**Kick-off: seven-axis collaborative robot arm with its stand**

Small machining firms want their lathes and mills loaded while the operator does other work. They run their machines for many years and mend them themselves, so a fitter must be able to change a failed joint on site with hand tools. We will build a seven-axis collaborative arm with gripper, work table, stand and controls, as one set that is wheeled from machine to machine. Plan for 200 a year.

What it must do:
- Carry 5 kg at the tool face, gripper included, with the load's centre up to 150 mm beyond the face.
- Reach 1000 mm from the base axis.
- Turn every axis 360 degrees each way, at 180 deg/s.
- Return to a point within 0.1 mm.
- Open the jaws 92 mm and grip with 140 N.
- Hold arm and workpiece when power fails.
- Be taught by people who don't program, by leading it by hand, and find parts laid loosely on the table.
- Have nothing on the arm that can snag on a machine door.

Limits:
- 100 to 240 V mains, 650 W at most; 48 V in the arm.
- IP61, in a shop with chips and oil mist.
- Whole set under 150 kg, through an 800 mm doorway.
- Table top adjustable at least from 870 to 900 mm, carrying 300 N of parts and fixtures.
- Emergency stop to ISO 10218-1.

It must accept tools made to ISO 9409-1-50-4-M6, and fixtures with M6 screws and 6 mm pins, each on a 100 mm grid.

We have our own machining, sheet-metal, welding, painting and assembly shops. Suppliers offer castings of all kinds, forgings, extrusions, plastic and rubber moulding, printing, gear cutting, heat treatment, electronics and standard drive parts.

---

**What the worst pose asks**

The load's centre lies 150 mm past the tool face. With the arm level and its elbow and wrist offsets turned to add, that is 1.11 m from the shoulder axis J2: 5 × 9.81 × 1.11 = 54 N m. The links add about 68 N m by estimate, so J2 must hold about 122 N m. The same sum gives about 59 N m at J3, 50 at J4 and 17 at J5.

**Full turns need sideways steps**

A joint between fork cheeks can't turn 360 degrees each way, because the arm meets the fork. So roll and pitch axes alternate, and each pitch joint steps the next link sideways. At the elbow the step is 153 mm, and the two arm tubes need only 50 + 38 mm to pass.

In line, J2 to J4 is 435 mm, J4 to J6 is 382 and J6 to the tool face 110, together 927. The sideways steps are 204, 153 and 132. All to one side, they give √(927² + 489²) = 1048 mm from J1.

**Choices that shape the rest**

| Choice | Taken | Rejected | Why it loses |
|---|---|---|---|
| Gear | Strain wave, 100:1, no backlash | Planetary with 3 arcmin of play | 0.00087 rad × 1048 = 0.9 mm at the tool |
| Drives | A board in each joint | All in the controller | 18 phase cores of 1.6 mm and six 3 mm encoder leads fill 79 mm²; J1's 9 mm bush has 64 |
| Joint sizes | Large for J1 to J4, small for J5 to J7 | Large throughout | 0.68 kg more of bought parts per wrist joint adds 14 N m at J2: 136 of its 140 |
| Joint build | Cartridge screwed into a casting | Gear and motor built into the casting | A repair would open a greased gear on the shop floor |
| Column | 127 mm square, 6.35 wall | 80 mm square, 4 wall | Leans six times as much under the swinging arm |

**One cartridge, seven places**

A gear unit and a motor unit are joined by four radial screws. A crossed roller bearing carries each output: 60 × 90 × 13 in J1, which bears the whole arm's tilt, 45 × 70 × 10 in J2 to J4, and 30 × 55 × 10 in the wrist. Gaps of 0.2 mm under casting nose and hub make the screws clamp the bearing rings.

| Axes | Need, N m | Motor × 100 × efficiency | Rated / peak | Gear's mean / peak limit | Brake × 100 |
|---|---|---|---|---|---|
| J1, J2 | 122 at J2 | 2.5 × 100 × 0.72 = 180 | 140 / 200 | 140 / 204 | 200 |
| J3, J4 | 59 | 1.2 × 100 × 0.72 = 86 | 68 / 170 | 140 / 204 | 200 |
| J5 to J7 | 17 | 0.5 × 100 × 0.65 = 32.5 | 23 / 60 | 51 / 70 | 40 |

180 deg/s is 30 rpm, so the motor turns at 3000 of its 3200 rpm. The brakes close without power. Encoders on rotor and output show the gear's wind-up; with the phase currents this gives the joint torque, for leading by hand and for stopping on contact.

**Links that come apart**

Each link slides over the hub before it. A pin in a keyway clocks it, radial countersunk screws hold it, and a sprung steel band covers them. The hardest case in torsion is J2's 200 N m on seven M4 screws at 45 mm radius: 635 N each, or 72 MPa in shear.

**Power and data through a turning joint**

Two power cores and one signal cable run through a tube in each joint, 10 mm inside in J1 to J4 and 7 mm in the wrist, and twist a turn each way. J7 passes the signal cable alone. Nothing runs outside the links.

**Handle, tool face and gripper**

The last link is the handle, with three buttons on each side and a camera that looks down past the tool. In the gripper one pinion of 8 mm pitch radius drives two racks: 2 × 140 N × 0.008 m = 2.24 N m, and the gearmotor gives 3.2. It has its own brake to keep the grip without power.

**A stand that neither leans nor tips**

The base stands on six posts of the bracket, inside a hole in the table, so the table carries none of the arm's load. Under 140 N m the 487 mm column bends by 0.00005 rad, 0.05 mm at full reach. The iron foot keeps the weight low. Stretched sideways, the arm overturns with about 140 N m, against 132 kg × 9.81 × 0.226 m = 293 N m at the levellers. Swinging at 180 deg/s, it also pulls outward with 140 / 9.81 × 3.14² = 141 N at 1.26 m height with the table raised, which adds 178 N m. Parts of 300 N at the table's edge add up to 300 × 0.125 = 38: 356 in all, too much for a foot that only stands. So the foot has four lugs, bolted to floor anchors at every machine. The 63 N m that the weight doesn't hold pull at the far lugs with 63 / 0.538 = 117 N. The anchors are M12 and flush with the floor. A stud with a nut suits every table height, and comes out before the set rolls on. 5 N m on each nut gives about 2 kN, and spares the foot's walls.

**Pieces, materials and processes**

At 200 a year, sand patterns suit the hollow links and bar work suits the round parts. The wrist cap fits three joints, so its mould makes 600 a year.

| Pieces | Material | Process | What it asks of the shape |
|---|---|---|---|
| Base, six housings, bracket | A356 | Sand cast, milled | Openings that support the cores; stock on joint faces |
| Foot | Cast iron | Sand cast, milled | 7 to 8 mm walls, thick bosses fed by risers or chilled |
| Arm tubes | 6061-T6 | Drawn tube, turned | Plain bore, work at the ends only |
| Gear housings, motor cases, end bells | 6061-T6 | Turned, drilled | Concentric seats |
| Hubs | 7075-T6 | Turned, hard anodised | A land for the lip seal |
| Output rings, rotor shafts, wire tubes | 42CrMo4 | Turned; seats ground or polished | Shoulders beside the seats |
| Caps, pods, tablet shells | PC-ABS | Moulded | Draft, 2.5 to 3 mm walls |
| Camera hood | PA12 | Powder printed | No tool |
| Bands | 301 spring steel | Strip, rolled | Open seam |
| Table | 6061-T6 | Milled plate | Pocketed to a 13 mm deck |
| Column | S235 | Tube and plate, welded | Flanges for bolts |
| Tool flange | 303 | Turned | ISO face |
| Gripper body, head | 6061-T6 | Turned; milled | Straight slots for the racks |
| Racks, pinion | C45 | Milled or turned, teeth cut | Clear run-out for the cutter |

Gear sets, motors, brakes, bearings, seals, encoder rings, controller, tablet and gripper motor are bought.

**Building it, and changing a joint**

Foot, column, bracket and table come first. Cartridges are built on the bench, pushed into their castings from the rear and screwed from the front; seal and hub follow. Links then go on from the base outward, each with screws, harness, band and cap.

To change a joint, the fitter opens its cap and, except at J7, the next one. He unplugs the harness, takes the shells off its plugs so that it passes the joint, takes off band and radial screws, and draws the next link off. Hub and nose screws then free the cartridge. J1 comes out downward, so the base must first leave the stand.

**Check against the brief**

| Target | Verdict |
|---|---|
| 5 kg, centre 150 mm out | Torque met on estimated link masses: J2 122 of 140 N m, J3 59 of 68, J5 17 of 23; the roller bearings' tilt ratings are still to be checked |
| Reach 1000 mm | Met: 1048, offsets to one side; about 930 when they fold back |
| 360 degrees each way, 180 deg/s | Speed met by gears and motors, as far as the 650 W below allow; every joint by itself can turn that far, but the table stops J2, so its full turn is missed. The grips reach 86 mm from the tool's axis and the camera hood 90. With the wrist's step of 132 mm the folded-back forearm is 94 away; a step of 120 would leave 82, and they would hit it. The 12 mm cost J5 about 0.4 N m. They also swing the gripper about 11 mm nearer to the tablet as J4 turns, so the tablet stands 30 mm further forward than a shorter wrist would need; otherwise the gripper's head would strike its corner. The elbow is 435 mm out and J2 only 350 above the table. With the forearm folded back, its housing's cap ends about 82 further out, so J2 must rise by more than 435 + 82 − 350 = 167 mm, which adds to the tipping that the floor anchors take. Height alone isn't enough: a forearm that lies across the base would hit it, so J2 can turn fully only with the forearm folded back. Still to be worked out are a height from which the arm also picks well from the table, and a way round that clears the tablet and the arm's lead beside the base. |
| 0.1 mm | To be tested; one output encoder step is 0.025 mm at full reach |
| Jaws 92 mm, 140 N | Opening met; the motor gives 200 N a jaw before friction in the slides, so the grip at the fingertips is to be tested |
| Hold without power | Arm met: every brake exceeds its joint's need. Workpiece not shown: the gripper brake's torque must be asked of its maker, and has to reach 2.24 N m at the pinion |
| Hand teaching, finding parts | Provided for; to be tested |
| Nothing to snag | Met for cables; grips and camera hood stand 48 and 52 mm out from the handle and can catch, so their ends must be sloped, then tested at a machine door |
| 650 W, 48 V | The controller takes 100 to 240 V and feeds the arm 48 V. Power to be tested; the supply can give 17 A × 48 V = 816 W, so the controller limits what it draws from the mains to 650 W. Lifting the full load at full stretch takes 122 × 3.14 / 0.72 = 532 W in J2 alone, so there J2 may be slower than 180 deg/s. That stays open: the losses of motor and supply and the controller's own draw must be added, and the buyer asked whether a slower lift will do |
| IP61 | Missed at the controller: its grille has 3.5 mm holes, so it needs a closed case, cooled through its walls. Arm and tablet to be tested, and PC-ABS with the shop's oils |
| 150 kg | Met by estimate: 132 |
| 800 mm doorway | Met: 726 over the table and the tablet's lead, arm folded |
| Table 870 to 900 mm | Met: 859 to 914 |
| 300 N on the table | Sag to be tested |
| Fixture grid, ISO tool face | Tool face met; grid met, save for the points in the base's hole or on its rim. Over the bracket and the table's rear rib 11 threads and 10 pin holes are blind. Some lie at the edge of a pocket, and a blind M6 hole is 12 mm deep: it would break through an 11 mm deck, but not through this one of 13. Screws may go 7.5 mm deep there |
| ISO 10218-1 | To be assessed; two-channel stop fitted |
| Joint change on site | Hand tools suffice; time to be tested |
| Many years of use | Not shown: the life of gears and bearings must be worked out for a typical loading cycle, and the harness tested in twisting |

Weak spots to close before release:
- No axis has a hard stop. The controller counts turns, and a lost count would overtwist the harness. Each axis needs a stop beyond its full turn, or a second count that survives a power cut.
- J1 and J2 peak at 200 N m, 2% under the gear's limit, and only the drive's current limit keeps them there. Its tolerance must be worked out, and the peak lowered if 2% doesn't cover it.
- The tipping sum leaves out braking. A full-speed stop, with the foot bolted down, is still to be worked out for lugs and anchors, then tested.
- The place of the encoder sensor's cells on the drive board must be checked against its data sheet.

I have yet to draw the higher J2 in the model below. I won't release it without that.

design.py (build123d, millimetres) builds the pieces and their assembly, and ends with product, the parts list, where each made piece names the folder of its shop programs. Its other words: bodies: what moves as one, the first standing still; joins: how the copies of a body hold; joints: a tree, each at 0 in the pose drawn; couples: gears, screws, belts and cables; cables: drawn only; order: each copy with the way it comes from, and how far; show: about six seconds of the product at work; carries: the load of its use; yearly: how many are made in a year; spec: the ratings, loads, sizes and flows of such a product; drives: what moves each axis; tools: tool points with their payload. Part 1 of 3:

FILE: design.py
"""Seven-axis collaborative arm, 5 kg and 1000 mm, with gripper, stand, table, controller and tablet."""

import math
from collections import defaultdict
from functools import cache

from build123d import *


class Sizes:
    """Named sizes that belong together."""

    def __init__(self, like=None, **sizes):
        self.__dict__.update(vars(like) if like else {}, **sizes)


UP = (Align.CENTER, Align.CENTER, Align.MIN)
DOWN = (Align.CENTER, Align.CENTER, Align.MAX)
PITCH = {2.5: 0.45, 3: 0.5, 4: 0.7, 5: 0.8, 6: 1, 8: 1.25, 10: 1.5, 16: 2}
TAP_DRILL = {2.5: 2.05, 3: 2.5, 4: 3.3, 5: 4.2, 6: 5, 8: 6.8, 10: 8.5, 16: 14}
CLEARANCE = {2.5: 2.9, 3: 3.4, 4: 4.5, 5: 5.5, 6: 6.6, 8: 9, 10: 11}
SUNK_HEAD = 2.24  # ISO 10642 head, in thread diameters
sunk_below = 0.1  # a countersunk head lies this far under a flat face
lead_in = 0.5  # chamfer on bores, spigots and seats
slip = 0.03  # play of a located or bonded fit, off the shaft
socket_play = 0.12  # of a hub in its socket; the countersunk screws centre it
bond_play = 0.06  # round a ring that is bonded in
draft_angle = 1  # on moulded walls
race_fit, pin_fit = 0.01, 0.02  # interference of a bearing's ring, and of a pin in its reamed hole
dowel_play = 0.05  # of the one dowel that clocks a piloted part

# ---------------------------------------------------------------- stand
mount_z = 831  # levellers screwed in; screwed out, they lift the table top to 914
table_w, table_l, table_t, table_back, table_r, table_edge = 702, 902, 28, 179, 35, 2
table_z = mount_z + table_t
table_deck, table_rim, table_land, table_pocket_r = 13, 16, 64, 12  # pocketed from below; the deck is thicker than a blind hole of the grid is deep
table_hole_d, grid_pitch, grid_pin_d = 222, 100, 6
cast_stock = 3  # on the faces of foot and bracket that are milled
skirt_z, hub_z, foot_wall = 17, 178, 7
hub_foot_r, hub_top_r, hub_edge, hub_blend, hub_plate = 158, 139, 8, 15, 18
runner_x, runner_front, runner_back, runner_w = 226, -512, 273, 136
RUNNER_ROWS = [(0, 0, 46), (20, 1.5, 45), (39, 6, 43), (56, 15, 38), (70, 27, 30), (78, 39, 22), (81, 48, 17)]  # height, inset, corner
RUNNER_ROOM = [(-1, 7, 39), (19, 8.5, 38), (37, 12.5, 36), (52, 21, 31), (64, 32, 24), (71, 42, 18), (74, 52, 12)]
rib_y, rib_sweep, rib_foot, rib_crest = 126, 28, 36, 14
RIB_ROWS = [(0, -16, 172), (202, -6, 87)]  # x, how far the crest stands out, its height
deck_x, deck_z, deck_end_z = 120, 118, 66
leveller_ys, leveller_boss_z, leveller_well_d, leveller_well_z = (-441, 205), 21, 30, 76
lid_hole_at, lid_hole_z = (12, 16), 82  # two small holes beyond each well
caster_ys, caster_boss_z, caster_lift, caster_wheel_d, caster_trail = (-345, 110), 68, 2, 50, 16
foot_boss_d, leveller_root_d, caster_root_d = 44, 54, 48  # the bosses widen toward the runner's top
anchor_x, anchor_ys, anchor_lug_w, anchor_lug_t, anchor_hole_d = 312, (-430, 190), 40, 14, 14  # lugs for M12 studs in floor anchors, which aren't drawn
column_w, column_wall, column_r = 127, 6.35, 12
column_flange_d, column_flange_t, column_bore = 220, 10, 90
column_hole_x, column_rows, column_side_rows = 40, range(248, 649, 100), (640, 590, 540, 390)
drum_z, drum_foot_r, drum_top_r, drum_wall, lobe_d, post_d = 675, 124, 129, 8, 24, 18
column_z = hub_z + column_flange_t
stand_circle, column_circle, stand_bolts = 198, 190, 6
brace_splay, brace_offset, brace_wall, brace_screws, brace_web, brace_blend = 15, 88, 7, (200, 400, 590), 18, 12
BRACE_ROWS = [(10, 35, 148), (140, 33, 133), (280, 30, 108), (420, 27, 79), (555, 23, 49), (635, 19, 28), (665, 17, 16)]  # along it, half width, depth
shelf_t, shelf_z, shelf_w, shelf_l, shelf_lip, shelf_back, shelf_rows = 3, 251, 116, 368, 20, 60, (278, 300)
lock_washer_bore, lock_washer_d, lock_washer_t = 6.4, 10, 0.7  # under the shelf's screws
controller_x, controller_w, controller_l, controller_h, controller_r = 122, 98, 352, 310, 5
bead_w, bead_depth, bead_zs = 8, 2, (30, 292)  # pressed along each side
grille_border, grille_hole, grille_pitch = 10, 3.5, 7

# ---------------------------------------------------------------- tablet
tablet_at, tablet_yaw, tablet_lean = (-131, -542), 22, 14  # so far forward that the gripper passes behind it as J4 turns
frame_w, frame_h, frame_t, frame_r, frame_wall, panel_sunk = 272, 226, 18, 8, 3, 0.8
screen_w, screen_h, screen_y = 238, 148, 135
slate_w, slate_h, slate_t = 246, 160, 8
stop_at, stop_d, stop_hole = (74, 38), 27, 16.2
wedge_l, wedge_h = 72, 72
gland_at, gland_d, gland_nut_t, gland_boss_d, gland_boss_h = (-50, 110), 12, 4, 44, 12
junction_l, junction_w, junction_h = 24, 16, 9
FRAME_SCREWS = [(x, y) for x in (-130, 130) for y in (24, 116, 208)]

# ---------------------------------------------------------------- arm
gap = 0.5  # each side of a joint's split
wall, cap_wall = 4, 2.5
cap_gap, tape_t = 1, 1.5  # foam tape round a cap, squeezed by a third when the bosses seat
band_t, band_room = 0.5, 8  # room for a band under a housing's belly
band_grip, band_free = 0.04, 30  # a band is rolled so many degrees further than it sits, and springs onto its step; it is drawn as it sits
lug_d, lug_l, cap_seat = 10, 13, 3
base_z, base_flange_d, base_flange_t = 851, 220, 13
base_d, base_wall, base_barrel, base_neck, base_h, base_offset, base_blend = 172, 6, 180, 218, 242, 20, 12
plug_z, port_z, port_angle = 69, 151, -15
base_lid_d, base_lid_t, base_lid_circle = 176, 3, 168
sleeve_d, sleeve_l = 12, 8  # two locating sleeves round the base's screws

# A coupling: the socket of one link over the hub of the link before it, clocked by a pin in a keyway; a band hides its radial screws
BASE_COUPLING = Sizes(name="Base", d=126, socket=114, depth=14, rim=9, step=10.5, band=9.5, screw=4, screw_l=12, screws=12, first=0, screw_z=5.7,
                      key=4, key_l=10, keyway=3, keyway_r=1.5)
ARM_COUPLING = Sizes(BASE_COUPLING, name="Arm", d=100, socket=90, screws=8)
WRIST_COUPLING = Sizes(name="Wrist", d=76, socket=68, depth=11, rim=7.5, step=8, band=7, screw=3, screw_l=10, screws=6, first=30, screw_z=4.7,
                       key=3, key_l=8, keyway=2.3, keyway_r=1)
UPPER_ARM = Sizes(name="Upper arm", coupling=ARM_COUPLING, length=258, wall=6, plug=24)
FOREARM = Sizes(name="Forearm", coupling=WRIST_COUPLING, length=250, wall=5, plug=20)

# Each joint has a cup strain-wave gear, bought as a set. It has no backlash and is driven back by hand; its teeth aren't drawn
gear_ratio, cup_wall, cup_pilot = 100, 0.6, 1.5
clamp_gap = 0.2  # under a nose and under a hub, so that their screws clamp the rings of the roller bearing
brake_gap = 0.2  # set with a feeler before the disc's set screw is tightened
spring_h, shaft_flat, bush_l, bush_flange, bush_wall = 1.2, 0.5, 6, 0.8, 0.5
CASE_SCREWS = (45, 135, 225, 300)  # uneven, so that the motor goes on one way only
board_d, board_bore, board_t, board_circle, board_gap, board_screw = 66, 16, 1.6, 50, 6, 2.5
BOARD_ANGLES = (110, 226, 330)
MOTOR_TRACK = Sizes(bore=35, d=42, read=38.2, gap=1.7)  # 30 pairs of poles; gap: to the board
OUTPUT_TRACK = Sizes(d=29, read=22.5, gap=1.3, t=2.2)  # 32 and 31 pairs of poles, read to 18 bits
signal_d, power_pitch = 3, 5
# Angle, radius, and height when mated. No two plugs that differ in their job are alike, and the tall ones stand toward a housing's belly
BOARD_PLUGS = {"motor": (0, 25.5, 17.3), "power out": (36, 27.5, 20), "power in": (64, 27.5, 20), "brake": (90, 26.5, 8), "signal out": (-60, 26.5, 8), "signal in": (-103, 26.5, 8)}


def cartridge(**sizes):
    """The sizes of a joint, and the heights that follow from them: z = 0 is the split, the motor lies below."""
    j = Sizes(**sizes)
    j.lead_hole = j.lead + 2
    j.race_back = j.race_z - j.race[2]
    j.flex_z = j.race_back - j.flange + cup_pilot
    j.spline_z = j.flex_z - j.cup
    j.spline_back = j.spline_z - j.spline[2]
    j.wave_z = j.spline_z + 1
    j.shaft_z = j.wave_z + j.wave_hub + j.tube_seal[2]
    j.seal_z = j.spline_back - 1
    j.wall_z = j.spline_back - j.spline_screw - 0.5
    j.spring_z = j.seal_z - j.rotor_seal[2] - 1
    j.wall_back = j.spring_z - spring_h - j.ball[2]
    j.stator_z = j.wall_back - 1
    j.stack_z = j.stator_z - j.head
    j.stator_back = j.stack_z - j.stack - j.head
    j.disc_z = j.stator_back - 1
    j.magnet_z = j.disc_z - j.disc - brake_gap
    j.bell_z = j.magnet_z - j.magnet
    j.case_back = j.bell_z - 2
    j.bell_back = j.case_back - j.bell
    j.tail_z = j.bell_back - 2
    j.board_z = j.bell_back - board_gap
    j.tube_end = j.board_z + OUTPUT_TRACK.gap
    return j


# Bearings, seals and spline: bore, outside, width. boss: bore, outside, thickness. A screw's row: how many, size, length, circle.
# rated, N m: the gear's limit for the mean torque, or less; the motor gives it through an efficiency of 0.72, in the wrist 0.65. The drive limits the peak
LARGE = dict(family="Large", front="Large", front_d=90, case_z=-10, race_z=-7, race=(45, 70, 10), seal=(55, 65, 5), flange=3.5, pilot_z=-2, web_z=10,
             nose_screws=(8, 4, 20, 82), hub_screws=(8, 5, 20, 36), dowel=4, dowel_l=10,
             cup=24, boss=(20, 40, 3), cup_screws=(8, 6, 12, 30), spline=(62.8, 85, 10), spline_screws=12, spline_screw=4, spline_screw_l=20, spline_circle=75, chamber=66,
             wave_seat=24, wave_hub=8, set_screw=(4, 6), rotor_seal=(25, 32, 4), ball=(25, 37, 7), ball_name="6805", ball_shoulder=28,
             tube=(10, 14), tube_seal=(14, 20, 3), tube_ball=(12, 18, 4), tube_ball_name="6701",
             case_d=90, stator_d=76, stator_bore=47, rotor=(38, 46), head=6, disc=4, disc_seat=30, magnet=8.8, brake_circle=62, brake_screw_l=12,
             bell=4, bell_circle=82, bell_screw=3, bell_screw_l=12, lead=4)
SHOULDER_JOINT = cartridge(**LARGE, name="Shoulder", stack=30, wire=2.2, rated=140, peak=200)
ELBOW_JOINT = cartridge(**LARGE, name="Elbow", stack=14, wire=1.8, rated=68, peak=170)
BASE_JOINT = cartridge(**vars(SHOULDER_JOINT) | dict(front="Base", front_d=110, race=(60, 90, 13), seal=(70, 80, 5), nose_screws=(8, 5, 20, 101), hub_screws=(8, 6, 20, 48)))
WRIST_JOINT = cartridge(family="Small", front="Small", front_d=68, case_z=-8, race_z=-5.5, race=(30, 55, 10), seal=(40, 50, 4), flange=3, pilot_z=-1.5, web_z=8,
                        nose_screws=(6, 3, 16, 62), hub_screws=(6, 4, 16, 23), dowel=3, dowel_l=8,
                        cup=20, boss=(11, 27.2, 2.4), cup_screws=(6, 5, 10, 19), spline=(43, 60, 6.5), spline_screws=8, spline_screw=3, spline_screw_l=12, spline_circle=54, chamber=47,
                        wave_seat=16, wave_hub=6, set_screw=(3, 5), rotor_seal=(17, 23, 3), ball=(17, 26, 5), ball_name="6803", ball_shoulder=19.5,
                        tube=(7, 10), tube_seal=(10, 14, 3), tube_ball=(9, 14, 3), tube_ball_name="679",
                        case_d=68, stator_d=57, stator_bore=33.3, rotor=(26, 32.5), head=4, disc=3, disc_seat=21, magnet=7.3, brake_circle=42, brake_screw_l=10,
                        bell=3, bell_circle=62, bell_screw=2.5, bell_screw_l=10, lead=3, wire=1.6, name="Wrist", stack=10, rated=23, peak=60)

# A housing: X is its joint's axis, its neck points down. Rows: x, half width, top, bottom, fullness. Lugs: y, z of the cap's screws
SHOULDER = Sizes(name="Shoulder", cap_name="Shoulder", joint=SHOULDER_JOINT, coupling=BASE_COUPLING, neck=116, nose=116, blend=12, flare=None,
                 rear=-70, slant=23, crown=420, edge=20, cap=33, tongue=72, tongue_end=84, lugs=[(57, -10), (40, -66)],
                 rows=[(115.5, 50, 50, -50, 2), (75, 61, 56, -70, 2.1), (30, 69, 58, -89, 2.2), (-20, 72, 58, -99, 2.3), (-70, 72, 58, -103, 2.3), (-125, 69, 57, -103, 2.3)])
ARM = Sizes(name="Arm", cap_name="Arm", joint=ELBOW_JOINT, coupling=ARM_COUPLING, neck=88, nose=89, blend=10, flare=None,
            rear=-62, slant=22, crown=500, edge=14, cap=23, tongue=62, tongue_end=60, lugs=[(51, -20)],
            rows=[(88.5, 50, 50, -50, 2), (55, 56, 52, -61, 2.1), (20, 60, 52, -72, 2.2), (-20, 62, 52, -82, 2.3), (-60, 62, 52, -88, 2.3), (-110, 59, 52, -90, 2.3)])
WRIST = Sizes(name="Wrist", cap_name="Wrist", joint=WRIST_JOINT, coupling=WRIST_COUPLING, neck=76, nose=56, blend=6, flare=None,
              rear=-68, slant=24, crown=300, edge=12, cap=18, tongue=52, tongue_end=30, lugs=[(25, -33)],
              rows=[(55.5, 38, 38, -38, 2), (30, 41, 41, -43, 2.2), (0, 42, 42, -48, 2.5), (-30, 42, 42, -53, 2.6), (-60, 42, 42, -56, 2.6), (-100, 41, 42, -57, 2.6)])
ELBOW = Sizes(WRIST, name="Forearm", coupling=ARM_COUPLING, neck=64, flare=[(50, -48), (40, -32), (35, -10)])  # radius, z of the flared neck
tongue_r, tongue_taper, cap_draft = 10, 1.5, 3
POSE = (177.5, 142, -88.5, 88.5, 142, 90, 90)

# ---------------------------------------------------------------- handle and gripper
handle_l, handle_bore, handle_floor, handle_pilot = 46, 62, 38, 30
tool_z, tool_d, tool_circle, tool_recess, tool_recess_depth, tool_dowel = 54, 63, 50, 31.5, 6, 6  # ISO 9409-1-50-4-M6
tool_fit = 0.01  # the middle of H7, on the recess and on the dowel's hole
lead_hole, tool_plug_d, tool_plug_l, grip_spigot = 14, 9, 5, 5  # the socket in the middle of the tool face, and the gripper's plug
pod_x, pod_w, pod_z, pod_h, pod_r, pod_screw_zs, pod_seat = 85, 42, 9, 41, 7, (15.5, 34), 41
handle_end = pod_z + pod_h  # the handle's wall ends flush with the pods, and closes them
handle_mouth = 71  # it leaves a tool's collar room round the flange
button_l, button_w, button_t, button_rim, button_x, button_z = 22, 11, 3.5, 2, 57, 24.75
hood_w, hood_y, hood_depth, hood_r, hood_z, hood_mid_z, hood_tilt, hood_screw_z = 102, 59, 44, 16, 28, 51, 15, 33
window_w, window_depth, window_t = 96, 38, 2
tool_board_d, tool_board_x, tool_board_gap, tool_plug_h = 46, 19, 9, 4.3
TOOL_PLUGS = {"in": (0, 0), "right keys": (12, 10), "left keys": (-12, 10), "camera": (0, 17), "accessory": (0, -15)}
grip_flange_d, grip_flange_t, grip_tube_d, grip_flare_z, grip_flare_d, grip_flat = 68, 7, 48, 70, 66, 50
grip_bore, grip_bore_z, scallop_w, scallop_end, scallop_floor = 34, 10, 12, 32, 19.3  # a ball-end key, leant by 10 degrees, reaches the screws in the scallops
grip_dowel_depth = 4.8
light_floor, light_t, light_z, light_stem = 22.5, 3, 13.5, 4
head_z, head_l, head_w, head_t, head_r, head_edge, head_boss, head_screw_x, motor_screw_x = 112, 100, 52, 20, 4, 1, 2, 23, 13
slot_y, slot_w, slot_z, slot_h, stem_w, slide_play = 15, 16, 118, 8, 7, 0.1
pinion_module, pinion_teeth, pinion_bore, pinion_key, motor_d, motor_l, motor_pilot = 0.8, 20, 8, 2, 32, 92, 20
backlash = 0.04
pinion_keyway = pinion_key + 0.1  # retaining compound fills the room beside the key
pinion_r = pinion_module * pinion_teeth / 2
jaw_x, jaw_travel = 15.5, 46
rack_from, rack_to, rack_gaps = -53.5, 12.5, 21
stop_x, stop_y = 6, 19.5  # each rack's stop pin stands between two of the head's side holes
carrier_t, carrier_bend_r, blade_w, blade_end, carrier_screws = 4, 6, 12, 182, (-14, -3)
carrier_z = head_z + head_t + 0.2
finger_z, finger_l, finger_w, finger_t, finger_corner, pad_t, finger_screws = 148, 46, 28, 11, 5, 1.5, (160, 174)


# ================================================================ features that many pieces share
def polar(r, angle, z=0):
    return Vector(r * math.cos(math.radians(angle)), r * math.sin(math.radians(angle)), z)


def spaced(count, start=0):
    return [start + 360 * k / count for k in range(count)]


def hole(at, along, d, depth, through=False, **more):
    """A drilled hole; depth is that of its full diameter."""
    return Sizes(Sizes(tap=0, thread=0, pitch=0, sink=0, reamed=False), at=Vector(at), along=Vector(along), d=d, depth=depth, through=through, **more)


def tapped(at, along, size, thread, through=False, pitch=0):
    step = pitch or PITCH[size]
    return hole(at, along, size - pitch if pitch else TAP_DRILL[size], thread if through else thread + 3 * step, through, tap=size, thread=thread, pitch=step)


def sunk(at, along, size, depth, below=sunk_below):
    return hole(at, along, CLEARANCE[size], depth, True, sink=SUNK_HEAD * size + 2 * below)


def moved(holes, place):
    return [Sizes(h, at=(place * Pos(h.at)).position, along=(place * Pos(h.along)).position - place.position) for h in holes]


def cut_holes(holes):
    cutters = []
    for h in holes:
        r, mouth = h.d / 2, (h.sink or h.tap or h.d) / 2
        side = [(mouth, -0.6)]
        if h.sink:
            side += [(mouth, 0), (r, mouth - r)]
        if h.tap and not h.through:
            side += [(mouth, h.thread), (r, h.thread)]
        side += [(h.tap / 2 or r, h.depth), (0, h.depth)] if h.through else [(r, h.depth), (0, h.depth + 0.6 * r)]
        section = Face(Wire.make_polygon([(x, 0, z) for x, z in [(0, -0.6), *side]]))
        cutters.append(Plane(h.at, z_dir=h.along).location * Solid.revolve(section, 360, Axis.Z))
    add(cutters, mode=Mode.SUBTRACT)


def outline(profile):
    """Radius and z of the corners of a turned section, from rows of diameter, z and, if it has one, the corner's chamfer."""
    corners, points = [Vector(p[0] / 2, p[1]) for p in profile], []
    for k, (row, p) in enumerate(zip(profile, corners)):
        sides = (corners[k - 1], corners[(k + 1) % len(corners)])
        points += [p + (q - p).normalized() * row[2] for q in sides] if len(row) > 2 else [p]
    return [(p.X, p.Y) for p in points]


def section(profile):
    with BuildSketch(Plane.XZ) as sketch:
        Polygon(*outline(profile), align=None)
    return sketch.sketch


def turned(profile, holes=()):
    with BuildPart() as part:
        revolve(section(profile), Axis.Z)
        if holes:
            cut_holes(holes)
    return part.part


def ring(bore, d, top, bottom, edge=0):
    return [(x, z, edge) if edge else (x, z) for x, z in ((bore, top), (d, top), (d, bottom), (bore, bottom))]


def tooth_flank(module, teeth, addendum, dedendum, thinner):
    """Radius and half angle along an involute tooth of 20 degrees, from root to tip."""
    pitch = module * teeth / 2
    base, root, tip = pitch * math.cos(math.radians(20)), pitch - dedendum * module, pitch + addendum * module
    involute = lambda r: math.sqrt(max((r / base) ** 2 - 1, 0)) - math.acos(min(base / r, 1))
    start, steps = max(base, root), 2 if root > base else 4
    radii = sorted({root, *(start + (tip - start) * k / steps for k in range(steps + 1))})
    return [(r, math.degrees((math.pi * module / 2 - thinner) / (2 * pitch) + involute(pitch) - involute(r))) for r in radii]


def gear(module, teeth, z):
    flank = tooth_flank(module, teeth, 1, 1.25, backlash)
    tooth = [(r, -a) for r, a in flank] + flank[::-1]
    with BuildSketch(Plane.XY.offset(z)) as sketch:
        Polygon(*(tuple(polar(r, a + turn))[:2] for turn in spaced(teeth) for r, a in tooth), align=None)
    return sketch.sketch


# ================================================================ the joints
def screw_points(row, z, first=0):
    count, _, _, circle = row
    return [polar(circle / 2, a, z) for a in spaced(count, first * 360 / count)]


def nose_points(j, z):
    return screw_points(j.nose_screws, z, 0.5)


def nose_dowel(j, z):
    return polar(j.nose_screws[3] / 2 - 0.5, 180, z)


def spline_points(j, z):
    return [polar(j.spline_circle / 2, a, z) for a in spaced(j.spline_screws)]


def case_screw_z(j):
    return (j.wall_z + j.wall_back) / 2


def gear_housing_profile(j):
    """It seats the roller bearing in front; behind, its skirt pilots the circular spline and the motor's case."""
    seat, ledge, skirt, top, room = j.race[1] - race_fit, j.race[1] - 6, j.spline[1] + 0.02, j.case_z - clamp_gap, j.race_back - j.flange - 1
    waist = [(j.front_d, room - 5, 0.5), (j.case_d, room - 5, 2)] if j.front_d > j.case_d else []
    return [(seat, top, lead_in), (j.front_d, top, 0.3), *waist, (j.case_d, j.stator_z, 0.3), (skirt, j.stator_z, lead_in), (skirt, j.spline_z), (j.chamber, j.spline_z),
            (j.chamber, room), (ledge, room), (ledge, j.race_back), (seat, j.race_back)]


def gear_housing_holes(j):
    down, top, (_, size, length, _) = (0, 0, -1), j.case_z - clamp_gap, j.nose_screws
    return [*(tapped(at, down, size, length + j.case_z + 2) for at in nose_points(j, top)),
            hole(nose_dowel(j, top), down, j.dowel - pin_fit, j.dowel_l / 2 + 1.5, reamed=True),
            *(tapped(at, (0, 0, 1), j.spline_screw, j.spline_screw_l - j.spline[2] + 1.5) for at in spline_points(j, j.spline_z)),
            *(sunk(polar(j.case_d / 2, a, case_screw_z(j)), -polar(1, a), 3, (j.case_d - j.spline[1]) / 2 + 0.3, 0.2) for a in CASE_SCREWS)]


def make_gear_housing(j):
    return turned(gear_housing_profile(j), gear_housing_holes(j))


def motor_lead(j):
    return Vector(j.case_d / 2, 0, j.stator_back + j.head / 2)


def case_profile(j):
    """The motor's case. Its front wall, with the rotor's seal, keeps the gear's grease from motor and brake."""
    spigot, seal, seat, ledge, heads = j.spline[1] - slip, j.rotor_seal[1], j.ball[1] + 0.01, j.ball_shoulder, j.stator_d - 2
    return [(seal, j.seal_z, 0.3), (seal + 8, j.seal_z, 0.3), (seal + 8, j.wall_z), (spigot, j.wall_z, lead_in), (spigot, j.stator_z), (j.case_d, j.stator_z, 0.3),
            (j.case_d, j.case_back, 0.3), (j.stator_d, j.case_back, lead_in), (j.stator_d, j.stack_z), (heads, j.stack_z), (heads, j.wall_back),
            (seat, j.wall_back, lead_in), (seat, j.spring_z), (ledge, j.spring_z), (ledge, j.spring_z + 1), (seal, j.spring_z + 1)]


def case_holes(j):
    return [*(tapped(polar((j.spline[1] - slip) / 2, a, case_screw_z(j)), -polar(1, a), 3, 8.7) for a in CASE_SCREWS),
            *(tapped(polar(j.bell_circle / 2, a, j.case_back), (0, 0, 1), j.bell_screw, 2 * j.bell_screw + 4) for a in spaced(4, 45)),
            hole(motor_lead(j), (-1, 0, 0), j.lead_hole, (j.case_d - j.stator_d) / 2 + 0.3, True)]


def make_case(j):
    return turned(case_profile(j), case_holes(j))


def output_ring_profile(j):
    """It carries the roller bearing's inner ring, pilots the flexspline behind and the hub in front, and holds the wire tube."""
    seat, shoulder, top, end, bore = j.race[0] + race_fit, j.race[0] + 7, j.pilot_z - clamp_gap, j.flex_z - cup_pilot, j.tube_ball[0] - 2 * pin_fit
    return [(bore, top, 0.3), (seat, top, lead_in), (seat, j.race_back), (shoulder, j.race_back), (shoulder, end, 0.3), (j.boss[1] + 0.02, end, 0.3),
            (j.boss[1] + 0.02, j.flex_z), (bore, j.flex_z, 0.3)]


def output_ring_holes(j):
    """The first place on the hub's circle has a dowel instead of a screw. The flexspline's boss is thin, so its threads are counterbored: each screw stretches over a diameter."""
    down, (pin, *screws) = (0, 0, -1), screw_points(j.hub_screws, j.pilot_z - clamp_gap)
    (_, size, length, _), boss, cup_points = j.cup_screws, j.boss[2], screw_points(j.cup_screws, j.flex_z, 0.5)
    return [*(tapped(at, down, j.hub_screws[1], j.hub_screws[2] - j.web_z + at.Z + 1.5) for at in screws), hole(pin, down, j.dowel - pin_fit, j.dowel_l / 2 + 1.5, reamed=True),
            *(tapped(at, (0, 0, 1), size, length - boss + 1.5) for at in cup_points), *(hole(at, (0, 0, 1), CLEARANCE[size], size - boss) for at in cup_points)]


def make_output_ring(j):
    return turned(output_ring_profile(j), output_ring_holes(j))


def track_seat(j):
    """For the motor's encoder ring."""
    return j.ball[0] - 1 + pin_fit


def rotor_shaft_profile(j):
    bore, journal, wave, magnets, disc, track = j.tube[1] + 1, j.ball[0] + race_fit, j.wave_seat - slip, j.rotor[0] - 0.05, j.disc_seat - slip, track_seat(j)
    seal, pocket, disc_back, ball_front = j.tube_seal, j.tube_ball[1] - race_fit, j.disc_z - j.disc - 0.5, j.case_back + j.ball[2]
    return [(seal[1], j.shaft_z, 0.2), (wave, j.shaft_z, 0.3), (wave, j.spline_back), (journal, j.spline_back, 0.3), (journal, j.wall_back), (j.ball_shoulder, j.wall_back),
            (j.ball_shoulder, j.stator_z), (j.rotor[0] + 2, j.stator_z, 0.3), (j.rotor[0] + 2, j.stack_z), (magnets, j.stack_z), (magnets, j.stack_z - j.stack, lead_in),
            (disc, j.stack_z - j.stack), (disc, disc_back, 0.3), (j.ball_shoulder, disc_back), (j.ball_shoulder, ball_front), (journal, ball_front), (journal, j.bell_back - 0.4, 0.2),
            (track, j.bell_back - 0.4), (track, j.tail_z, 0.2), (pocket, j.tail_z, 0.2), (pocket, j.tail_z + j.tube_ball[2]), (bore, j.tail_z + j.tube_ball[2]),
            (bore, j.shaft_z - seal[2]), (seal[1], j.shaft_z - seal[2])]


def shaft_flats(j):
    """Where the set screws of the wave generator and of the brake disc bear."""
    return [Vector(j.wave_seat / 2 - shaft_flat, 0, j.wave_z + j.wave_hub / 2), Vector(j.disc_seat / 2 - shaft_flat, 0, j.disc_z + j.head / 2)]


def make_rotor_shaft(j):
    with BuildPart() as part:
        revolve(section(rotor_shaft_profile(j)), Axis.Z)
        with Locations(*shaft_flats(j)):
            Box(1, j.disc_seat, j.set_screw[0] + 1, align=(Align.MIN, Align.CENTER, Align.CENTER), mode=Mode.SUBTRACT)
    return part.part


def end_bell_profile(j):
    seat, boss, spigot, top, ledge = j.ball[1] + 0.01, j.ball[1] + 4, j.stator_d - slip, j.case_back + j.ball[2], j.ball[1] - 4
    return [(seat, top, lead_in), (boss, top, 0.3), (boss, j.bell_z), (spigot, j.bell_z, lead_in), (spigot, j.case_back), (j.case_d, j.case_back, 0.3),
            (j.case_d, j.bell_back, 0.3), (ledge, j.bell_back), (ledge, j.case_back), (seat, j.case_back)]


def brake_lead(j, z):
    return polar(j.stator_d / 2 - 5, 90, z)


def end_bell_holes(j):
    up, thick = (0, 0, 1), j.bell_z - j.bell_back
    return [*(hole(polar(j.bell_circle / 2, a, j.bell_back), up, CLEARANCE[j.bell_screw], j.bell, True) for a in spaced(4, 45)),
            *(tapped(polar(board_circle / 2, a, j.bell_back), up, board_screw, thick, True) for a in BOARD_ANGLES),
            *(sunk(polar(j.brake_circle / 2, a, j.bell_back), up, 3, thick) for a in spaced(3, 30)),
            hole(brake_lead(j, j.bell_back), up, j.lead_hole, thick, True)]


def make_end_bell(j):
    return turned(end_bell_profile(j), end_bell_holes(j))


def wire_tube_profile(j):
    """Pressed into the output ring as far as its shoulder; its tail runs in a bearing in the rotor shaft, and carries the output's encoder ring."""
    (bore, d), end, top, shoulder = j.tube, j.tube_ball[0] - race_fit, j.flex_z + j.tube_ball[0], j.tail_z + j.tube_ball[2] + 1
    return [(bore, top), (end, top, 0.3), (end, j.flex_z), (d, j.flex_z), (d, shoulder, 0.3), (end, shoulder), (end, j.tube_end, 0.2), (bore, j.tube_end)]


def make_wire_tube(j):
    return turned(wire_tube_profile(j))


def radial_angles(c):
    return spaced(c.screws, c.first)


def key_angle(c):
    return c.first + 180 / c.screws


def key_place(c, z):
    """Its z points outward from the face of a hub or plug, between two screws."""
    out = polar(1, key_angle(c))
    return Plane(out * (c.socket - socket_play) / 2 + Vector(0, 0, z), x_dir=(0, 0, 1), z_dir=out).location


def key_hole(c, z, through=False):
    place = key_place(c, z)
    return hole(place.position, -place.z_axis.direction, c.key - pin_fit, c.rim + 0.3 if through else c.key_l, through, reamed=True)


def spigot_holes(c, through=False):
    thread = c.rim + 0.3 * through
    return [*(tapped(polar((c.socket - socket_play) / 2, a, c.screw_z), -polar(1, a), c.screw, thread, through) for a in radial_angles(c)), key_hole(c, c.screw_z, through)]


def hub_profile(j, c):
    """The web is solid from the split to web_z: it carries the tilting moment of all that follows."""
    d, well, pilot = c.socket - socket_play, c.socket - 2 * c.rim, j.race[0] + slip
    return [(well, c.depth, lead_in), (d, c.depth, lead_in), (d, gap, 0.3), (j.seal[0], gap, 1), (j.seal[0], j.race_z, 1), (pilot, j.race_z, lead_in),
            (pilot, j.pilot_z), (j.tube[0], j.pilot_z, 0.3), (j.tube[0], j.web_z, 0.3), (well, j.web_z, 1)]


def hub_holes(j, c):
    down, web, (pin, *screws) = (0, 0, -1), j.web_z - j.pilot_z, screw_points(j.hub_screws, j.web_z)
    return [*(hole(at, down, CLEARANCE[j.hub_screws[1]], web, True) for at in screws), hole(pin, down, j.dowel + dowel_play, web, True, reamed=True), *spigot_holes(c)]


def make_hub(j, c):
    return turned(hub_profile(j, c), hub_holes(j, c))


def board_holes():
    """In the board's own frame, whose underside faces the encoder rings."""
    return [tuple(polar(board_circle / 2, -a))[:2] for a in BOARD_ANGLES]


def round_board(d, bore, holes):
    with BuildPart() as part:
        with BuildSketch():
            Circle(d / 2)
            if bore:
                Circle(bore / 2, mode=Mode.SUBTRACT)
            with Locations(*holes):
                Circle((board_screw + 0.2) / 2, mode=Mode.SUBTRACT)
        extrude(amount=board_t)
    return part.part


def make_drive_board():
    return round_board(board_d, board_bore, board_holes())


# ---------------------------------------------------------------- bought parts of a joint
def make_roller_ring(j, outer):
    """A crossed roller bearing; the rollers are drawn as a ridge on the inner ring."""
    bore, d, width = j.race
    mean, mid, roller = (bore + d) / 2, j.race_z - width / 2, 2.5
    if outer:
        return turned([(mean + 2, j.race_z), (d, j.race_z, 0.3), (d, j.race_back, 0.3), (mean + 2, j.race_back), (mean + 2, mid - roller + 0.98),
                       (mean + 2 * roller + 0.04, mid), (mean + 2, mid + roller - 0.98)])
    return turned([(bore, j.race_z, 0.3), (mean - 2, j.race_z), (mean - 2, mid + roller - 1), (mean + 2, mid + roller - 1), (mean + 2 * roller, mid),
                   (mean + 2, mid - roller + 1), (mean - 2, mid - roller + 1), (mean - 2, j.race_back), (bore, j.race_back, 0.3)])


def make_ball_ring(sizes, outer):
    """The balls are drawn as a ridge on the inner ring."""
    bore, d, width = sizes
    split, ridge = bore + 0.32 * (d - bore) + 0.04 * outer, width / 5
    balls = [(split, width), (split, width / 2 + ridge), (split + 2 * ridge, width / 2), (split, width / 2 - ridge), (split, 0)]
    return turned([*balls, *((d if outer else bore, z, 0.2) for z in (0, width))])


def make_circular_spline(j):
    bore, d, width = j.spline
    return turned(ring(bore, d, j.spline_z, j.spline_back, 0.3), [hole(at, (0, 0, -1), CLEARANCE[j.spline_screw], width, True) for at in spline_points(j, j.spline_z)])


def make_flexspline(j):
    """Drawn round, as it is before the wave generator goes in."""
    (bore, boss, thick), d = j.boss, j.spline[0] - 0.2
    floor, inside = j.flex_z - thick, d - 2 * cup_wall
    return turned([(bore, j.flex_z), (boss, j.flex_z, 0.3), (boss, floor + cup_wall), (d, floor + cup_wall, 0.8), (d, j.spline_back), (inside, j.spline_back), (inside, floor, 0.5), (bore, floor)],
                  [hole(at, (0, 0, -1), CLEARANCE[j.cup_screws[1]], thick, True) for at in screw_points(j.cup_screws, j.flex_z, 0.5)])


def set_screw_thread(j, flat):
    size, length = j.set_screw
    return [hole(flat + Vector(length + shaft_flat, 0), (-1, 0, 0), size, length + shaft_flat, True)]


def make_wave_generator(j):
    d, hub, top = j.spline[0] - 2 * cup_wall - 0.3, j.wave_seat + 2 * j.set_screw[1], j.wave_z + j.wave_hub
    return turned([(j.wave_seat, top), (hub, top, 0.3), (hub, j.wave_z), (d, j.wave_z, lead_in), (d, j.spline_back, lead_in), (j.wave_seat, j.spline_back)],
                  set_screw_thread(j, shaft_flats(j)[0]))


def make_stator(j):
    outer, inner, back = j.stator_d - 5, j.stator_bore + 2, j.stack_z - j.stack
    return turned([(inner, j.stator_z, 1), (outer, j.stator_z, 1), (outer, j.stack_z), (j.stator_d - 0.05, j.stack_z, 0.15), (j.stator_d - 0.05, back), (outer, back),
                   (outer, j.stator_back, 1), (inner, j.stator_back, 1), (inner, back), (j.stator_bore, back), (j.stator_bore, j.stack_z), (inner, j.stack_z)])


def make_rotor(j):
    return turned(ring(*j.rotor, j.stack_z, j.stack_z - j.stack, 0.2))


def make_brake_disc(j):
    d, hub, top, back = j.stator_d - 6, j.disc_seat + 2 * j.set_screw[1], j.disc_z + j.head + 0.5, j.disc_z - j.disc
    return turned([(j.disc_seat, top, 0.2), (hub, top, 0.2), (hub, j.disc_z), (d, j.disc_z, 0.2), (d, back, 0.2), (j.disc_seat, back, 0.2)], set_screw_thread(j, shaft_flats(j)[1]))


def brake_threads(j):
    return [hole(polar(j.brake_circle / 2, a, j.bell_z), (0, 0, 1), 3, j.magnet - 1, True) for a in spaced(3, 30)]


def make_brake_magnet(j):
    return turned(ring(j.ball[1] + 4.05, j.stator_d - 3, j.magnet_z, j.bell_z, 0.2), brake_threads(j))


def make_wave_spring(j):
    """As pressed, to half its free height. It holds the rotor against the rear bearing's ledge, and so keeps the brake's gap."""
    return turned(ring(j.ball[1] - 4, j.ball[1] - 0.4, j.spring_z, j.spring_z - spring_h))


def make_motor_encoder(j):
    top, bore, face = j.bell_back - 0.4, j.ball[0] - 1, j.board_z + MOTOR_TRACK.gap
    return turned([(bore, top, 0.2), (MOTOR_TRACK.d, top), (MOTOR_TRACK.d, face), (MOTOR_TRACK.bore, face), (MOTOR_TRACK.bore, j.tail_z), (bore, j.tail_z)])


def make_output_encoder(j):
    """Pressed on to a gauge that stands on the end bell, which sets its gap."""
    return turned(ring(j.tube_ball[0] - 2 * pin_fit, OUTPUT_TRACK.d, j.tube_end + OUTPUT_TRACK.t, j.tube_end))


def make_lip_seal(shaft, d, width):
    """z = 0 is its back; its lip points down, toward the grease."""
    wall = min(2, (d - shaft) / 5)
    return turned([(shaft + wall, 0), (d + 0.2, 0), (d + 0.2, -width, 0.3), (d - wall, -width), (d - wall, -1), (shaft + 1.5 * wall, -1), (shaft + wall, 1 - width), (shaft - 0.3, 1.5 - width)])


def make_wire_bush(j):
    """It keeps the harness off the metal at each end of its way through a joint; z = 0 is under its flange."""
    bore, seat, rim = j.tube[0] - 2 * bush_wall, j.tube[0] - bond_play, j.tube_ball[0]
    return turned([(bore, bush_flange, 0.3), (rim, bush_flange), (rim, 0), (seat, 0), (seat, -bush_l), (bore, -bush_l)])


def make_lead_bush(j):
    """As long as it is wide; it lines a lead's hole through a metal wall."""
    return turned(ring(j.lead + 0.4, j.lead_hole - bond_play, j.lead_hole, 0, 0.2))


def make_spacer(length):
    return turned(ring(board_screw + 0.2, 5, length, 0))


def make_dowel(d, length):
    return turned([(0, length), (d, length, d / 10), (d, 0, d / 10), (0, 0)])


def make_screw(standard, d, length):
    """Its origin is the middle of the face that bears on the work; a countersunk or set screw's, of its top."""
    cap, (pan_d, pan_h) = {2.5: 4.5, 3: 5.5, 4: 7, 5: 8.5, 6: 10}.get(d), (5.5, 2.4) if d < 3 else (6.6, 2.9)
    head = {"ISO4762": lambda: [(0, d), (cap, d, d / 12), (cap, 0), (d, 0)],
            "ISO7380": lambda: [(0, 0.55 * d), (0.9 * d, 0.55 * d), (1.6 * d, 0.25 * d), (1.75 * d, 0), (d, 0)],
            "ISO10642": lambda: [(0, 0), (SUNK_HEAD * d, 0), (d, -(SUNK_HEAD - 1) * d / 2)],
            "ISO4026": lambda: [(0, 0), (d, 0)],
            "TAPPING": lambda: [(0, pan_h), (pan_d, pan_h, 0.9), (pan_d, 0), (d, 0)]}[standard]()
    with BuildPart() as part:
        revolve(section([*head, (d, -length, d / 10), (0, -length)]), Axis.Z)
        with BuildSketch(Plane.XY.offset(head[0][1])):
            RegularPolygon({"ISO4762": 0.4, "ISO4026": 0.25}.get(standard, 0.3) * d, 6, major_radius=False)
        extrude(amount=-0.4 * d, mode=Mode.SUBTRACT)
    return part.part


# ================================================================ links
def step_d(c):
    return c.d - 2 * band_t


def screw_sunk(c):
    """How far a radial screw's head lies under the band."""
    return 0.075 * c.screw


def socket_holes(c, belly=False):
    """A housing has none at the rear, where its belly is in the driver's way."""
    thick = (step_d(c) - c.socket) / 2 + 0.3
    return [sunk(polar(step_d(c) / 2, a, c.screw_z), -polar(1, a), c.screw, thick, screw_sunk(c)) for a in radial_angles(c) if not (belly and a == 180)]


def socket_corners(c, bore):
    """The end of a link that goes over a hub: from the band's step round to the socket's floor."""
    return [(c.d, gap + c.step), (step_d(c), gap + c.step), (step_d(c), gap), (c.socket, gap, 0.3), (c.socket, c.depth), (bore, c.depth)]


def keyway_end(c):
    return c.screw_z + c.key / 2 + 0.5


def keyway_sketch(c, z=0):
    with BuildSketch(Plane.XY.offset(z)) as sketch:
        with PolarLocations(c.socket / 2, 1, key_angle(c)):
            RectangleRounded(2 * c.keyway, c.key + slip, c.keyway_r)
    return sketch.sketch


def make_band(c):
    """Sprung over the screws, with an open seam at +X."""
    with BuildPart() as part:
        with BuildSketch(Plane.XZ.rotated((0, 0, 0.5))):
            with Locations((step_d(c) / 2 - band_grip, gap + c.step - c.band)):
                Rectangle(band_t, c.band, align=Align.MIN)
        revolve(axis=Axis.Z, revolution_arc=359)
    return part.part


def tube_profile(t):
    c, end = t.coupling, t.length + gap - 0.1
    bore = c.d - 2 * t.wall
    return [*socket_corners(c, bore), (bore, t.length - t.plug), (c.socket, t.length - t.plug), (c.socket, end, 0.3), (c.d, end, 0.3)]


def make_tube(t):
    c = t.coupling
    with BuildPart() as part:
        revolve(section(tube_profile(t)), Axis.Z)
        extrude(keyway_sketch(c), keyway_end(c), mode=Mode.SUBTRACT)
        extrude(keyway_sketch(c, t.length - keyway_end(c)), keyway_end(c) + gap, mode=Mode.SUBTRACT)  # it clocks the plug
        cut_holes(socket_holes(c))
    return part.part


def tube_plug_profile(t):
    c = t.coupling
    return ring(c.socket - 2 * c.rim, c.socket - socket_play, c.depth, -t.plug, lead_in)


def tube_plug_holes(c):
    return [*spigot_holes(c, True), key_hole(c, -c.screw_z, True)]


def make_tube_plug(t):
    return turned(tube_plug_profile(t), tube_plug_holes(t.coupling))


def nose_cut(j):
    """Seats of the seal, of the roller bearing's outer ring and of the cartridge."""
    back = j.case_z - 3
    return [(0, 0), (j.seal[1] + 2 * (lead_in + gap), 0), (j.seal[1], -gap - lead_in), (j.seal[1], j.race_z), (j.race[1] + 0.02, j.race_z), (j.race[1] + 0.02, j.case_z),
            (j.front_d + 1, j.case_z), (j.front_d + 1, back), (0, back)]


def nose_holes(j):
    thick = -gap - j.case_z
    return [*(sunk(at, (0, 0, -1), j.nose_screws[1], thick) for at in nose_points(j, -gap)), hole(nose_dowel(j, -gap), (0, 0, -1), j.dowel + dowel_play, thick, True, reamed=True)]


def nose_inside(j):
    """The cast inner face of a nose."""
    return j.case_z - 2


def nose_place(h):
    return Pos(h.nose) * Rot(0, 90, 0)


def seam_place(h):
    """The face on which a cap sits; its z points into the housing."""
    return Pos(h.rear) * Rot(0, h.slant, 0) * Pos(h.cap) * Rot(0, 90, 0)


def lug_points(h):
    slant = math.radians(h.slant)
    return [((-z - h.cap * math.sin(slant)) / math.cos(slant), side * y) for y, z in h.lugs for side in (1, -1)]


def lugs(h):
    with BuildPart() as part:
        with BuildSketch(Plane(seam_place(h)).offset(-3)):
            for x, y in lug_points(h):
                SlotCenterPoint((x, y + math.copysign(15, y)), (x, y), lug_d)
        extrude(amount=lug_l + 3)
    return part.part


def wall_point(h, inset, x, angle):
    """A point of a housing's wall: a full oval at each x, on a smooth curve through the rows."""
    weights = [math.prod((x - b[0]) / (a[0] - b[0]) for b in h.rows if b is not a) for a in h.rows]
    half, top, low, fullness = (sum(w * row[k] for w, row in zip(weights, h.rows)) for k in range(1, 5))
    c, s, mid = math.cos(math.radians(angle)), math.sin(math.radians(angle)), (top + low) / 3
    r = (abs(c) ** fullness + abs(s) ** fullness) ** (-1 / fullness)
    return Vector(x, (half - inset) * r * c, mid + ((top - mid if s > 0 else mid - low) - inset) * r * s)


def closed_loft(rings):
    return Solid.make_loft([Wire([Edge.make_spline(list(points), periodic=True, parameters=list(range(len(points) + 1)))]) for points in rings])


@cache
def taper(h, inset=0):
    """The body of a housing, widening from its nose to the rear."""
    front, back = h.rows[0][0], h.rows[-1][0]
    return closed_loft([wall_point(h, inset, front + (back - front) * k / 6, a) for a in spaced(24, 90)] for k in range(7))


def crowned(h, inset=0):
    """The same from the tongue's end on, closed by the cap's crown with its round edge; z = 0 is the seam, from which it has draft all round."""
    to_cap, centre, radius, front = seam_place(h).inverse(), Vector(0, 0, h.crown - h.cap), h.crown - inset, h.tongue_end + 4
    on_crown = lambda p: centre + (p - centre).normalized() * radius
    on_wall = lambda x, angle: (to_cap * Pos(wall_point(h, inset, x, angle))).position
    apex = centre - (0, 0, radius)

    def rib(angle):
        def reach(miss, x=h.rear):
            for _ in range(12):
                x += 0.9 * miss(x)
            return x

        rim = reach(lambda x: -on_wall(x, angle).Z)
        along = on_wall(rim + 1, angle) - on_wall(rim, angle)
        normal = (on_wall(rim, angle + 1) - on_wall(rim, angle - 1)).cross(along)
        out = Vector(normal.X, normal.Y).normalized()
        lean = max(0, math.tan(math.radians(cap_draft)) - along.dot(out) / along.Z)
        point = lambda x: on_wall(x, angle) + out * (lean * on_wall(x, angle).Z)
        x = reach(lambda x: (point(x) - centre).length - radius)
        corner = point(x)
        inward = (on_crown(corner + (apex - corner) / 4) - corner).normalized()
        leg = min(rim - x, (h.edge - inset) / math.tan(math.radians(inward.get_angle(point(x + 1) - corner)) / 2))
        start, bend, end = point(x + leg), point(x + leg / 5), on_crown(corner + inward * leg * 0.8)
        return [*(point(front + (x + leg - front) * f) for f in (0, 0.2, 0.4, 0.58, 0.73, 0.85, 0.94)),
                *(start * (1 - f) ** 2 + bend * (2 * f * (1 - f)) + end * f ** 2 for f in (0, 0.25, 0.5, 0.75, 1)),
                end + (end - bend) * 0.3, apex + (0.7 * end.X, 0.7 * end.Y, -6)]

    with BuildPart() as part:
        add(closed_loft(zip(*map(rib, spaced(24, 90)))))
        with Locations(Pos(centre) * Rot(90, 0, 0)):
            Sphere(radius, mode=Mode.INTERSECT)
    return part.part


def tongue_sketch(h, play=0):
    """It narrows a little toward its end, for the cap's mould."""
    end, rear, half = h.tongue_end - play, h.rear - 40, h.tongue / 2 - play
    wide = half + (end - rear) * math.tan(math.radians(tongue_taper))
    with BuildSketch(Plane.XY.offset(h.rows[0][2] / 3)) as sketch:
        Polygon((rear, -wide), (end, -half), (end, half), (rear, wide), align=None)
        fillet(sketch.vertices(), tongue_r - play)
    return sketch.sketch


def neck_bore(h):
    return h.coupling.socket - 6


@cache
def housing_skin(h):
    with BuildPart() as part:
        add(taper(h))
        if h.flare:
            with BuildSketch(Plane.XZ):
                with BuildLine():
                    Polyline(h.flare[2], (0, h.flare[2][1]), (0, gap - h.neck), (h.flare[0][0], gap - h.neck), h.flare[0])
                    ThreePointArc(*h.flare)
                make_face()
            revolve(axis=Axis.Z)
        else:
            Cylinder(h.coupling.d / 2, h.neck - gap, align=DOWN)
            fillet(part.edges(Select.NEW), h.blend)
    return part.part


@cache
def housing_room(h):
    """What the core leaves free."""
    low, bore = gap - h.neck - 12, neck_bore(h)
    narrowing = [(bore, h.flare[0][1]), (neck_bore(WRIST), h.flare[1][1] + 3), (neck_bore(WRIST), -10)] if h.flare else [(bore, -10)]
    with BuildPart() as part:
        add(taper(h, wall))
        split(bisect_by=Plane.YZ.offset(h.nose + nose_inside(h.joint)), keep=Keep.BOTTOM)
        with Locations((0, 0, h.coupling.depth + 3 - h.neck)):
            Cylinder(h.coupling.d / 2 + band_room + wall, h.neck, align=DOWN, mode=Mode.SUBTRACT)
        revolve(section([(0, low), (bore, low), *narrowing, (0, -10)]), Axis.Z)
        add(lugs(h), mode=Mode.SUBTRACT)
    return part.part


def lug_holes(h):
    return moved([tapped((x, y, 0), (0, 0, 1), 3, 8) for x, y in lug_points(h)], seam_place(h))


def housing_holes(h):
    return moved(nose_holes(h.joint), nose_place(h)) + moved(socket_holes(h.coupling, belly=True), Pos(0, 0, -h.neck)) + lug_holes(h)


def make_housing(h):
    c = h.coupling
    relief = step_d(c) + 2 * band_room
    neck_end = [(0, -3), (relief, -3), (relief, gap + c.step), *socket_corners(c, 0)[1:]]
    with BuildPart() as part:
        add(housing_skin(h))
        split(bisect_by=Plane(seam_place(h)), keep=Keep.TOP)
        add(housing_room(h), mode=Mode.SUBTRACT)
        extrude(tongue_sketch(h), h.neck, mode=Mode.SUBTRACT)
        add(nose_place(h) * turned(nose_cut(h.joint)), mode=Mode.SUBTRACT)
        add(Pos(0, 0, -h.neck) * turned(neck_end), mode=Mode.SUBTRACT)
        extrude(keyway_sketch(c, -h.neck), keyway_end(c), mode=Mode.SUBTRACT)
        cut_holes(housing_holes(h))
        for screw_hole in moved(socket_holes(c, belly=True), Pos(0, 0, -h.neck)):  # the countersink's run-out under the belly
            with Locations(Plane(screw_hole.at, z_dir=-screw_hole.along)):
                Cone(screw_hole.sink / 2, screw_hole.sink / 2 + 1, 1, align=UP, mode=Mode.SUBTRACT)
    return part.part


def cap_reach(h, play):
    """All that lies behind the seam or over the tongue, and stops short of the housing by play."""
    with BuildPart() as part:
        with Locations((0, 0, -play)):
            Box(400, 400, 100, align=DOWN)
        add(seam_place(h).inverse() * extrude(tongue_sketch(h, play), 2 * h.neck, mode=Mode.PRIVATE))
    return part.part


def cap_bodies(h):
    """A cap's outside, its hollow, and how far it reaches: to the seam, and along the tongue."""
    seats = Locations(*((x, y, -cap_seat) for x, y in lug_points(h)))
    with BuildPart() as outside:
        add(crowned(h))
        with seats:
            Cone(3.1 + h.cap / 60, 3.1, h.cap, align=DOWN, mode=Mode.SUBTRACT)
    with BuildPart() as room:
        add(crowned(h, cap_wall))
        with seats, Locations((0, 0, cap_seat)):
            Cone(lug_d / 2 + h.cap / 50, lug_d / 2, h.cap, align=DOWN, mode=Mode.SUBTRACT)
        with seats:
            Cylinder(1.8, cap_seat + 1, align=UP)
    with BuildPart() as reach:
        add(cap_reach(h, cap_gap))
        with seats:
            Cylinder(lug_d / 2 - 1.2, cap_seat, align=UP)
    return outside.part, room.part, reach.part

def moulded(outside, room, reach):
    with BuildPart() as part:
        add(outside)
        add(reach, mode=Mode.INTERSECT)
        add(room, mode=Mode.SUBTRACT)
    return part.part


def make_cap(h):
    return moulded(*cap_bodies(h))


def make_cap_seal(h):
    """Foam tape on the cap's rim and round its tongue, laid in short lengths."""
    with BuildPart() as tape:
        add(crowned(h))
        add(cap_reach(h, cap_gap - tape_t), mode=Mode.INTERSECT)
        add(cap_reach(h, cap_gap), mode=Mode.SUBTRACT)
        add(crowned(h, cap_wall), mode=Mode.SUBTRACT)
    lengths = tape.solids()
    for a in range(0, 180, 45):
        lengths = [bit for whole in lengths for bit in split(whole, Plane(Rot(0, 0, a) * Plane.XZ.location), Keep.BOTH).solids()]
    with BuildPart() as part:
        add(lengths, clean=False)
    return part.part


def base_body(inset, bottom, top):
    """The barrel, and the slanted cone to the neck that stands off its middle."""
    barrel, neck, lower = base_d / 2 - inset, BASE_COUPLING.d / 2 - inset, inset / 2
    with BuildPart() as part:
        with Locations((0, 0, bottom)):
            Cylinder(barrel, base_barrel - lower - bottom, align=UP)
        add(Solid.make_loft([Wire.make_circle(barrel, Plane((0, 0, base_barrel - lower))), Wire.make_circle(neck, Plane((-base_offset, 0, base_neck - lower)))]))
        with Locations((-base_offset, 0, base_neck - lower)):
            Cylinder(neck, top - base_neck + lower, align=UP)
        fillet([e for e in part.edges().filter_by(GeomType.CIRCLE) if bottom + 1 < e.center().Z < top - 1], base_blend)
    return part.part


def base_flange_profile():
    """Its top slopes for the mould's draft."""
    return [(0, 0), (base_flange_d, 0), (base_flange_d, base_flange_t - 0.5), (base_d + 4, base_flange_t + 0.5),
            (base_d - 2, base_flange_t + 3.5), (0, base_flange_t + 3.5)]


base_nose = Pos(-base_offset, 0, base_h)
base_room_top = base_h + nose_inside(BASE_JOINT)
BASE_LID_SCREWS = [polar(base_lid_circle / 2, a) for a in spaced(6)]
SLEEVES = [polar(stand_circle / 2, a) for a in (30, 150)]


def base_holes():
    return [*moved(nose_holes(BASE_JOINT), base_nose),
            *(sunk(polar(stand_circle / 2, a, base_flange_t), (0, 0, -1), 8, base_flange_t, 0.5) for a in spaced(stand_bolts, 30)),
            tapped((base_d / 2, 0, plug_z), (-1, 0, 0), 20, base_wall + 1, True, 1.5),
            tapped(polar(base_d / 2, port_angle, port_z), -polar(1, port_angle), 16, base_wall + 1, True, 1.5),
            *(tapped(at, (0, 0, 1), 3, 8) for at in BASE_LID_SCREWS),
            *(hole(at, (0, 0, 1), sleeve_d + dowel_play, sleeve_l / 2 + 0.7, reamed=True) for at in SLEEVES)]


def make_base():
    with BuildPart() as part:
        revolve(section(base_flange_profile()), Axis.Z)
        add(base_body(0, 0, base_h - gap))
        add(base_body(base_wall, 0, base_room_top), mode=Mode.SUBTRACT)
        add(base_nose * turned(nose_cut(BASE_JOINT)), mode=Mode.SUBTRACT)
        cut_holes(base_holes())
    return part.part


def base_lid_sketch():
    with BuildSketch() as sketch:
        Circle(base_lid_d / 2)
        with Locations(*BASE_LID_SCREWS):
            Circle(CLEARANCE[3] / 2, mode=Mode.SUBTRACT)
    return sketch.sketch


def make_base_lid():
    with BuildPart() as part:
        extrude(base_lid_sketch(), base_lid_t)
    return part.part


def make_sleeve():
    return turned(ring(CLEARANCE[8], sleeve_d, sleeve_l / 2, -sleeve_l / 2, 0.4))


def make_arm_connector():
    return turned([(0, -12), (20, -12), (20, 0), (24, 0), (24, 7, 1), (20, 7), (20, 14), (23, 14, 1), (23, 30, 1), (17, 30), (17, 18), (0, 18)])


def make_breather():
    return turned([(0, -12), (16, -12), (16, 0), (18, 0), (18, 1, 0.4), (12, 1), (12, -8), (0, -8)])


def make_accessory_socket():
    return turned([(0, -9), (8, -9), (8, 0), (11, 0), (11, 2, 0.5), (6, 2), (6, -4), (0, -4)])


# ================================================================ handle
def handle_profile():
    c = WRIST_COUPLING
    return [*socket_corners(c, handle_bore), (handle_bore, handle_floor), (handle_pilot, handle_floor), (handle_pilot, handle_l, lead_in),
            (handle_mouth, handle_l), (handle_mouth, handle_end, lead_in), (c.d, handle_end, lead_in)]


TOOL_FLANGE_SCREWS = spaced(4, 22.5)
camera_lead_angle = 68


def handle_holes():
    r, side, floor = WRIST_COUPLING.d / 2, (WRIST_COUPLING.d - handle_bore) / 2 + 0.3, handle_l - handle_floor
    radial = lambda angle, z: (polar(r, angle, z), -polar(1, angle))
    return [*socket_holes(WRIST_COUPLING),
            *(tapped(*radial(a, z), 3, side, True) for a in (0, 180) for z in pod_screw_zs),
            *(hole(*radial(a, button_z), ELBOW_JOINT.lead_hole, side, True) for a in (0, 180)),
            hole(*radial(90, hood_screw_z), 3.8, side, True), hole(*radial(camera_lead_angle, hood_screw_z), WRIST_JOINT.lead_hole, side, True),
            tapped(*radial(270, hood_screw_z), 8, side, True, 1),
            *(tapped(polar(tool_circle / 2, a, handle_l), (0, 0, -1), 4, floor, True) for a in TOOL_FLANGE_SCREWS),
            hole((-tool_circle / 2, 0, handle_l), (0, 0, -1), 3 + dowel_play, 4.5, reamed=True),
            *(tapped((x, 0, handle_l), (0, 0, -1), board_screw, floor, True) for x in (-tool_board_x, tool_board_x))]


def make_handle():
    with BuildPart() as part:
        revolve(section(handle_profile()), Axis.Z)
        extrude(keyway_sketch(WRIST_COUPLING), keyway_end(WRIST_COUPLING), mode=Mode.SUBTRACT)
        cut_holes(handle_holes())
    return part.part


def tool_flange_profile():  # ISO 9409-1-50-4-M6
    pilot, recess, floor = handle_pilot - slip, tool_recess + tool_fit, tool_z - tool_recess_depth
    return [(recess, tool_z, lead_in), (tool_d, tool_z, lead_in), (tool_d, handle_l, 0.3), (pilot, handle_l), (pilot, handle_l - 4, lead_in),
            (lead_hole, handle_l - 4, lead_in), (lead_hole, floor, lead_in), (recess, floor)]


def tool_flange_holes():
    down, thick, r = (0, 0, -1), tool_z - handle_l, tool_circle / 2
    return [*(tapped(polar(r, a, tool_z), down, 6, thick, True) for a in spaced(4, 45)), hole((r, 0, tool_z), down, tool_dowel + tool_fit, thick, True, reamed=True),
            *(sunk(polar(r, a, tool_z), down, 4, thick, 0.3) for a in TOOL_FLANGE_SCREWS), hole((-r, 0, tool_z), down, 3 - pin_fit, thick, True, reamed=True)]


def make_tool_flange():
    return turned(tool_flange_profile(), tool_flange_holes())


def make_tool_socket():
    """It stands on the handle's board and ends level with the floor of the tool face's recess; its rubber sleeve seals the hole."""
    foot, top, bore = handle_floor - tool_board_gap, tool_z - tool_recess_depth, tool_plug_d + 0.1
    return turned([(0, foot), (lead_hole - 0.05, foot), (lead_hole - 0.05, top, lead_in), (bore, top, lead_in), (bore, top - tool_plug_l), (0, top - tool_plug_l)])


def make_tool_board():
    return round_board(tool_board_d, 0, [(-tool_board_x, 0), (tool_board_x, 0)])


pod_rim = math.sqrt(WRIST_COUPLING.d ** 2 - pod_w ** 2) / 2  # where a pod's sides meet the handle
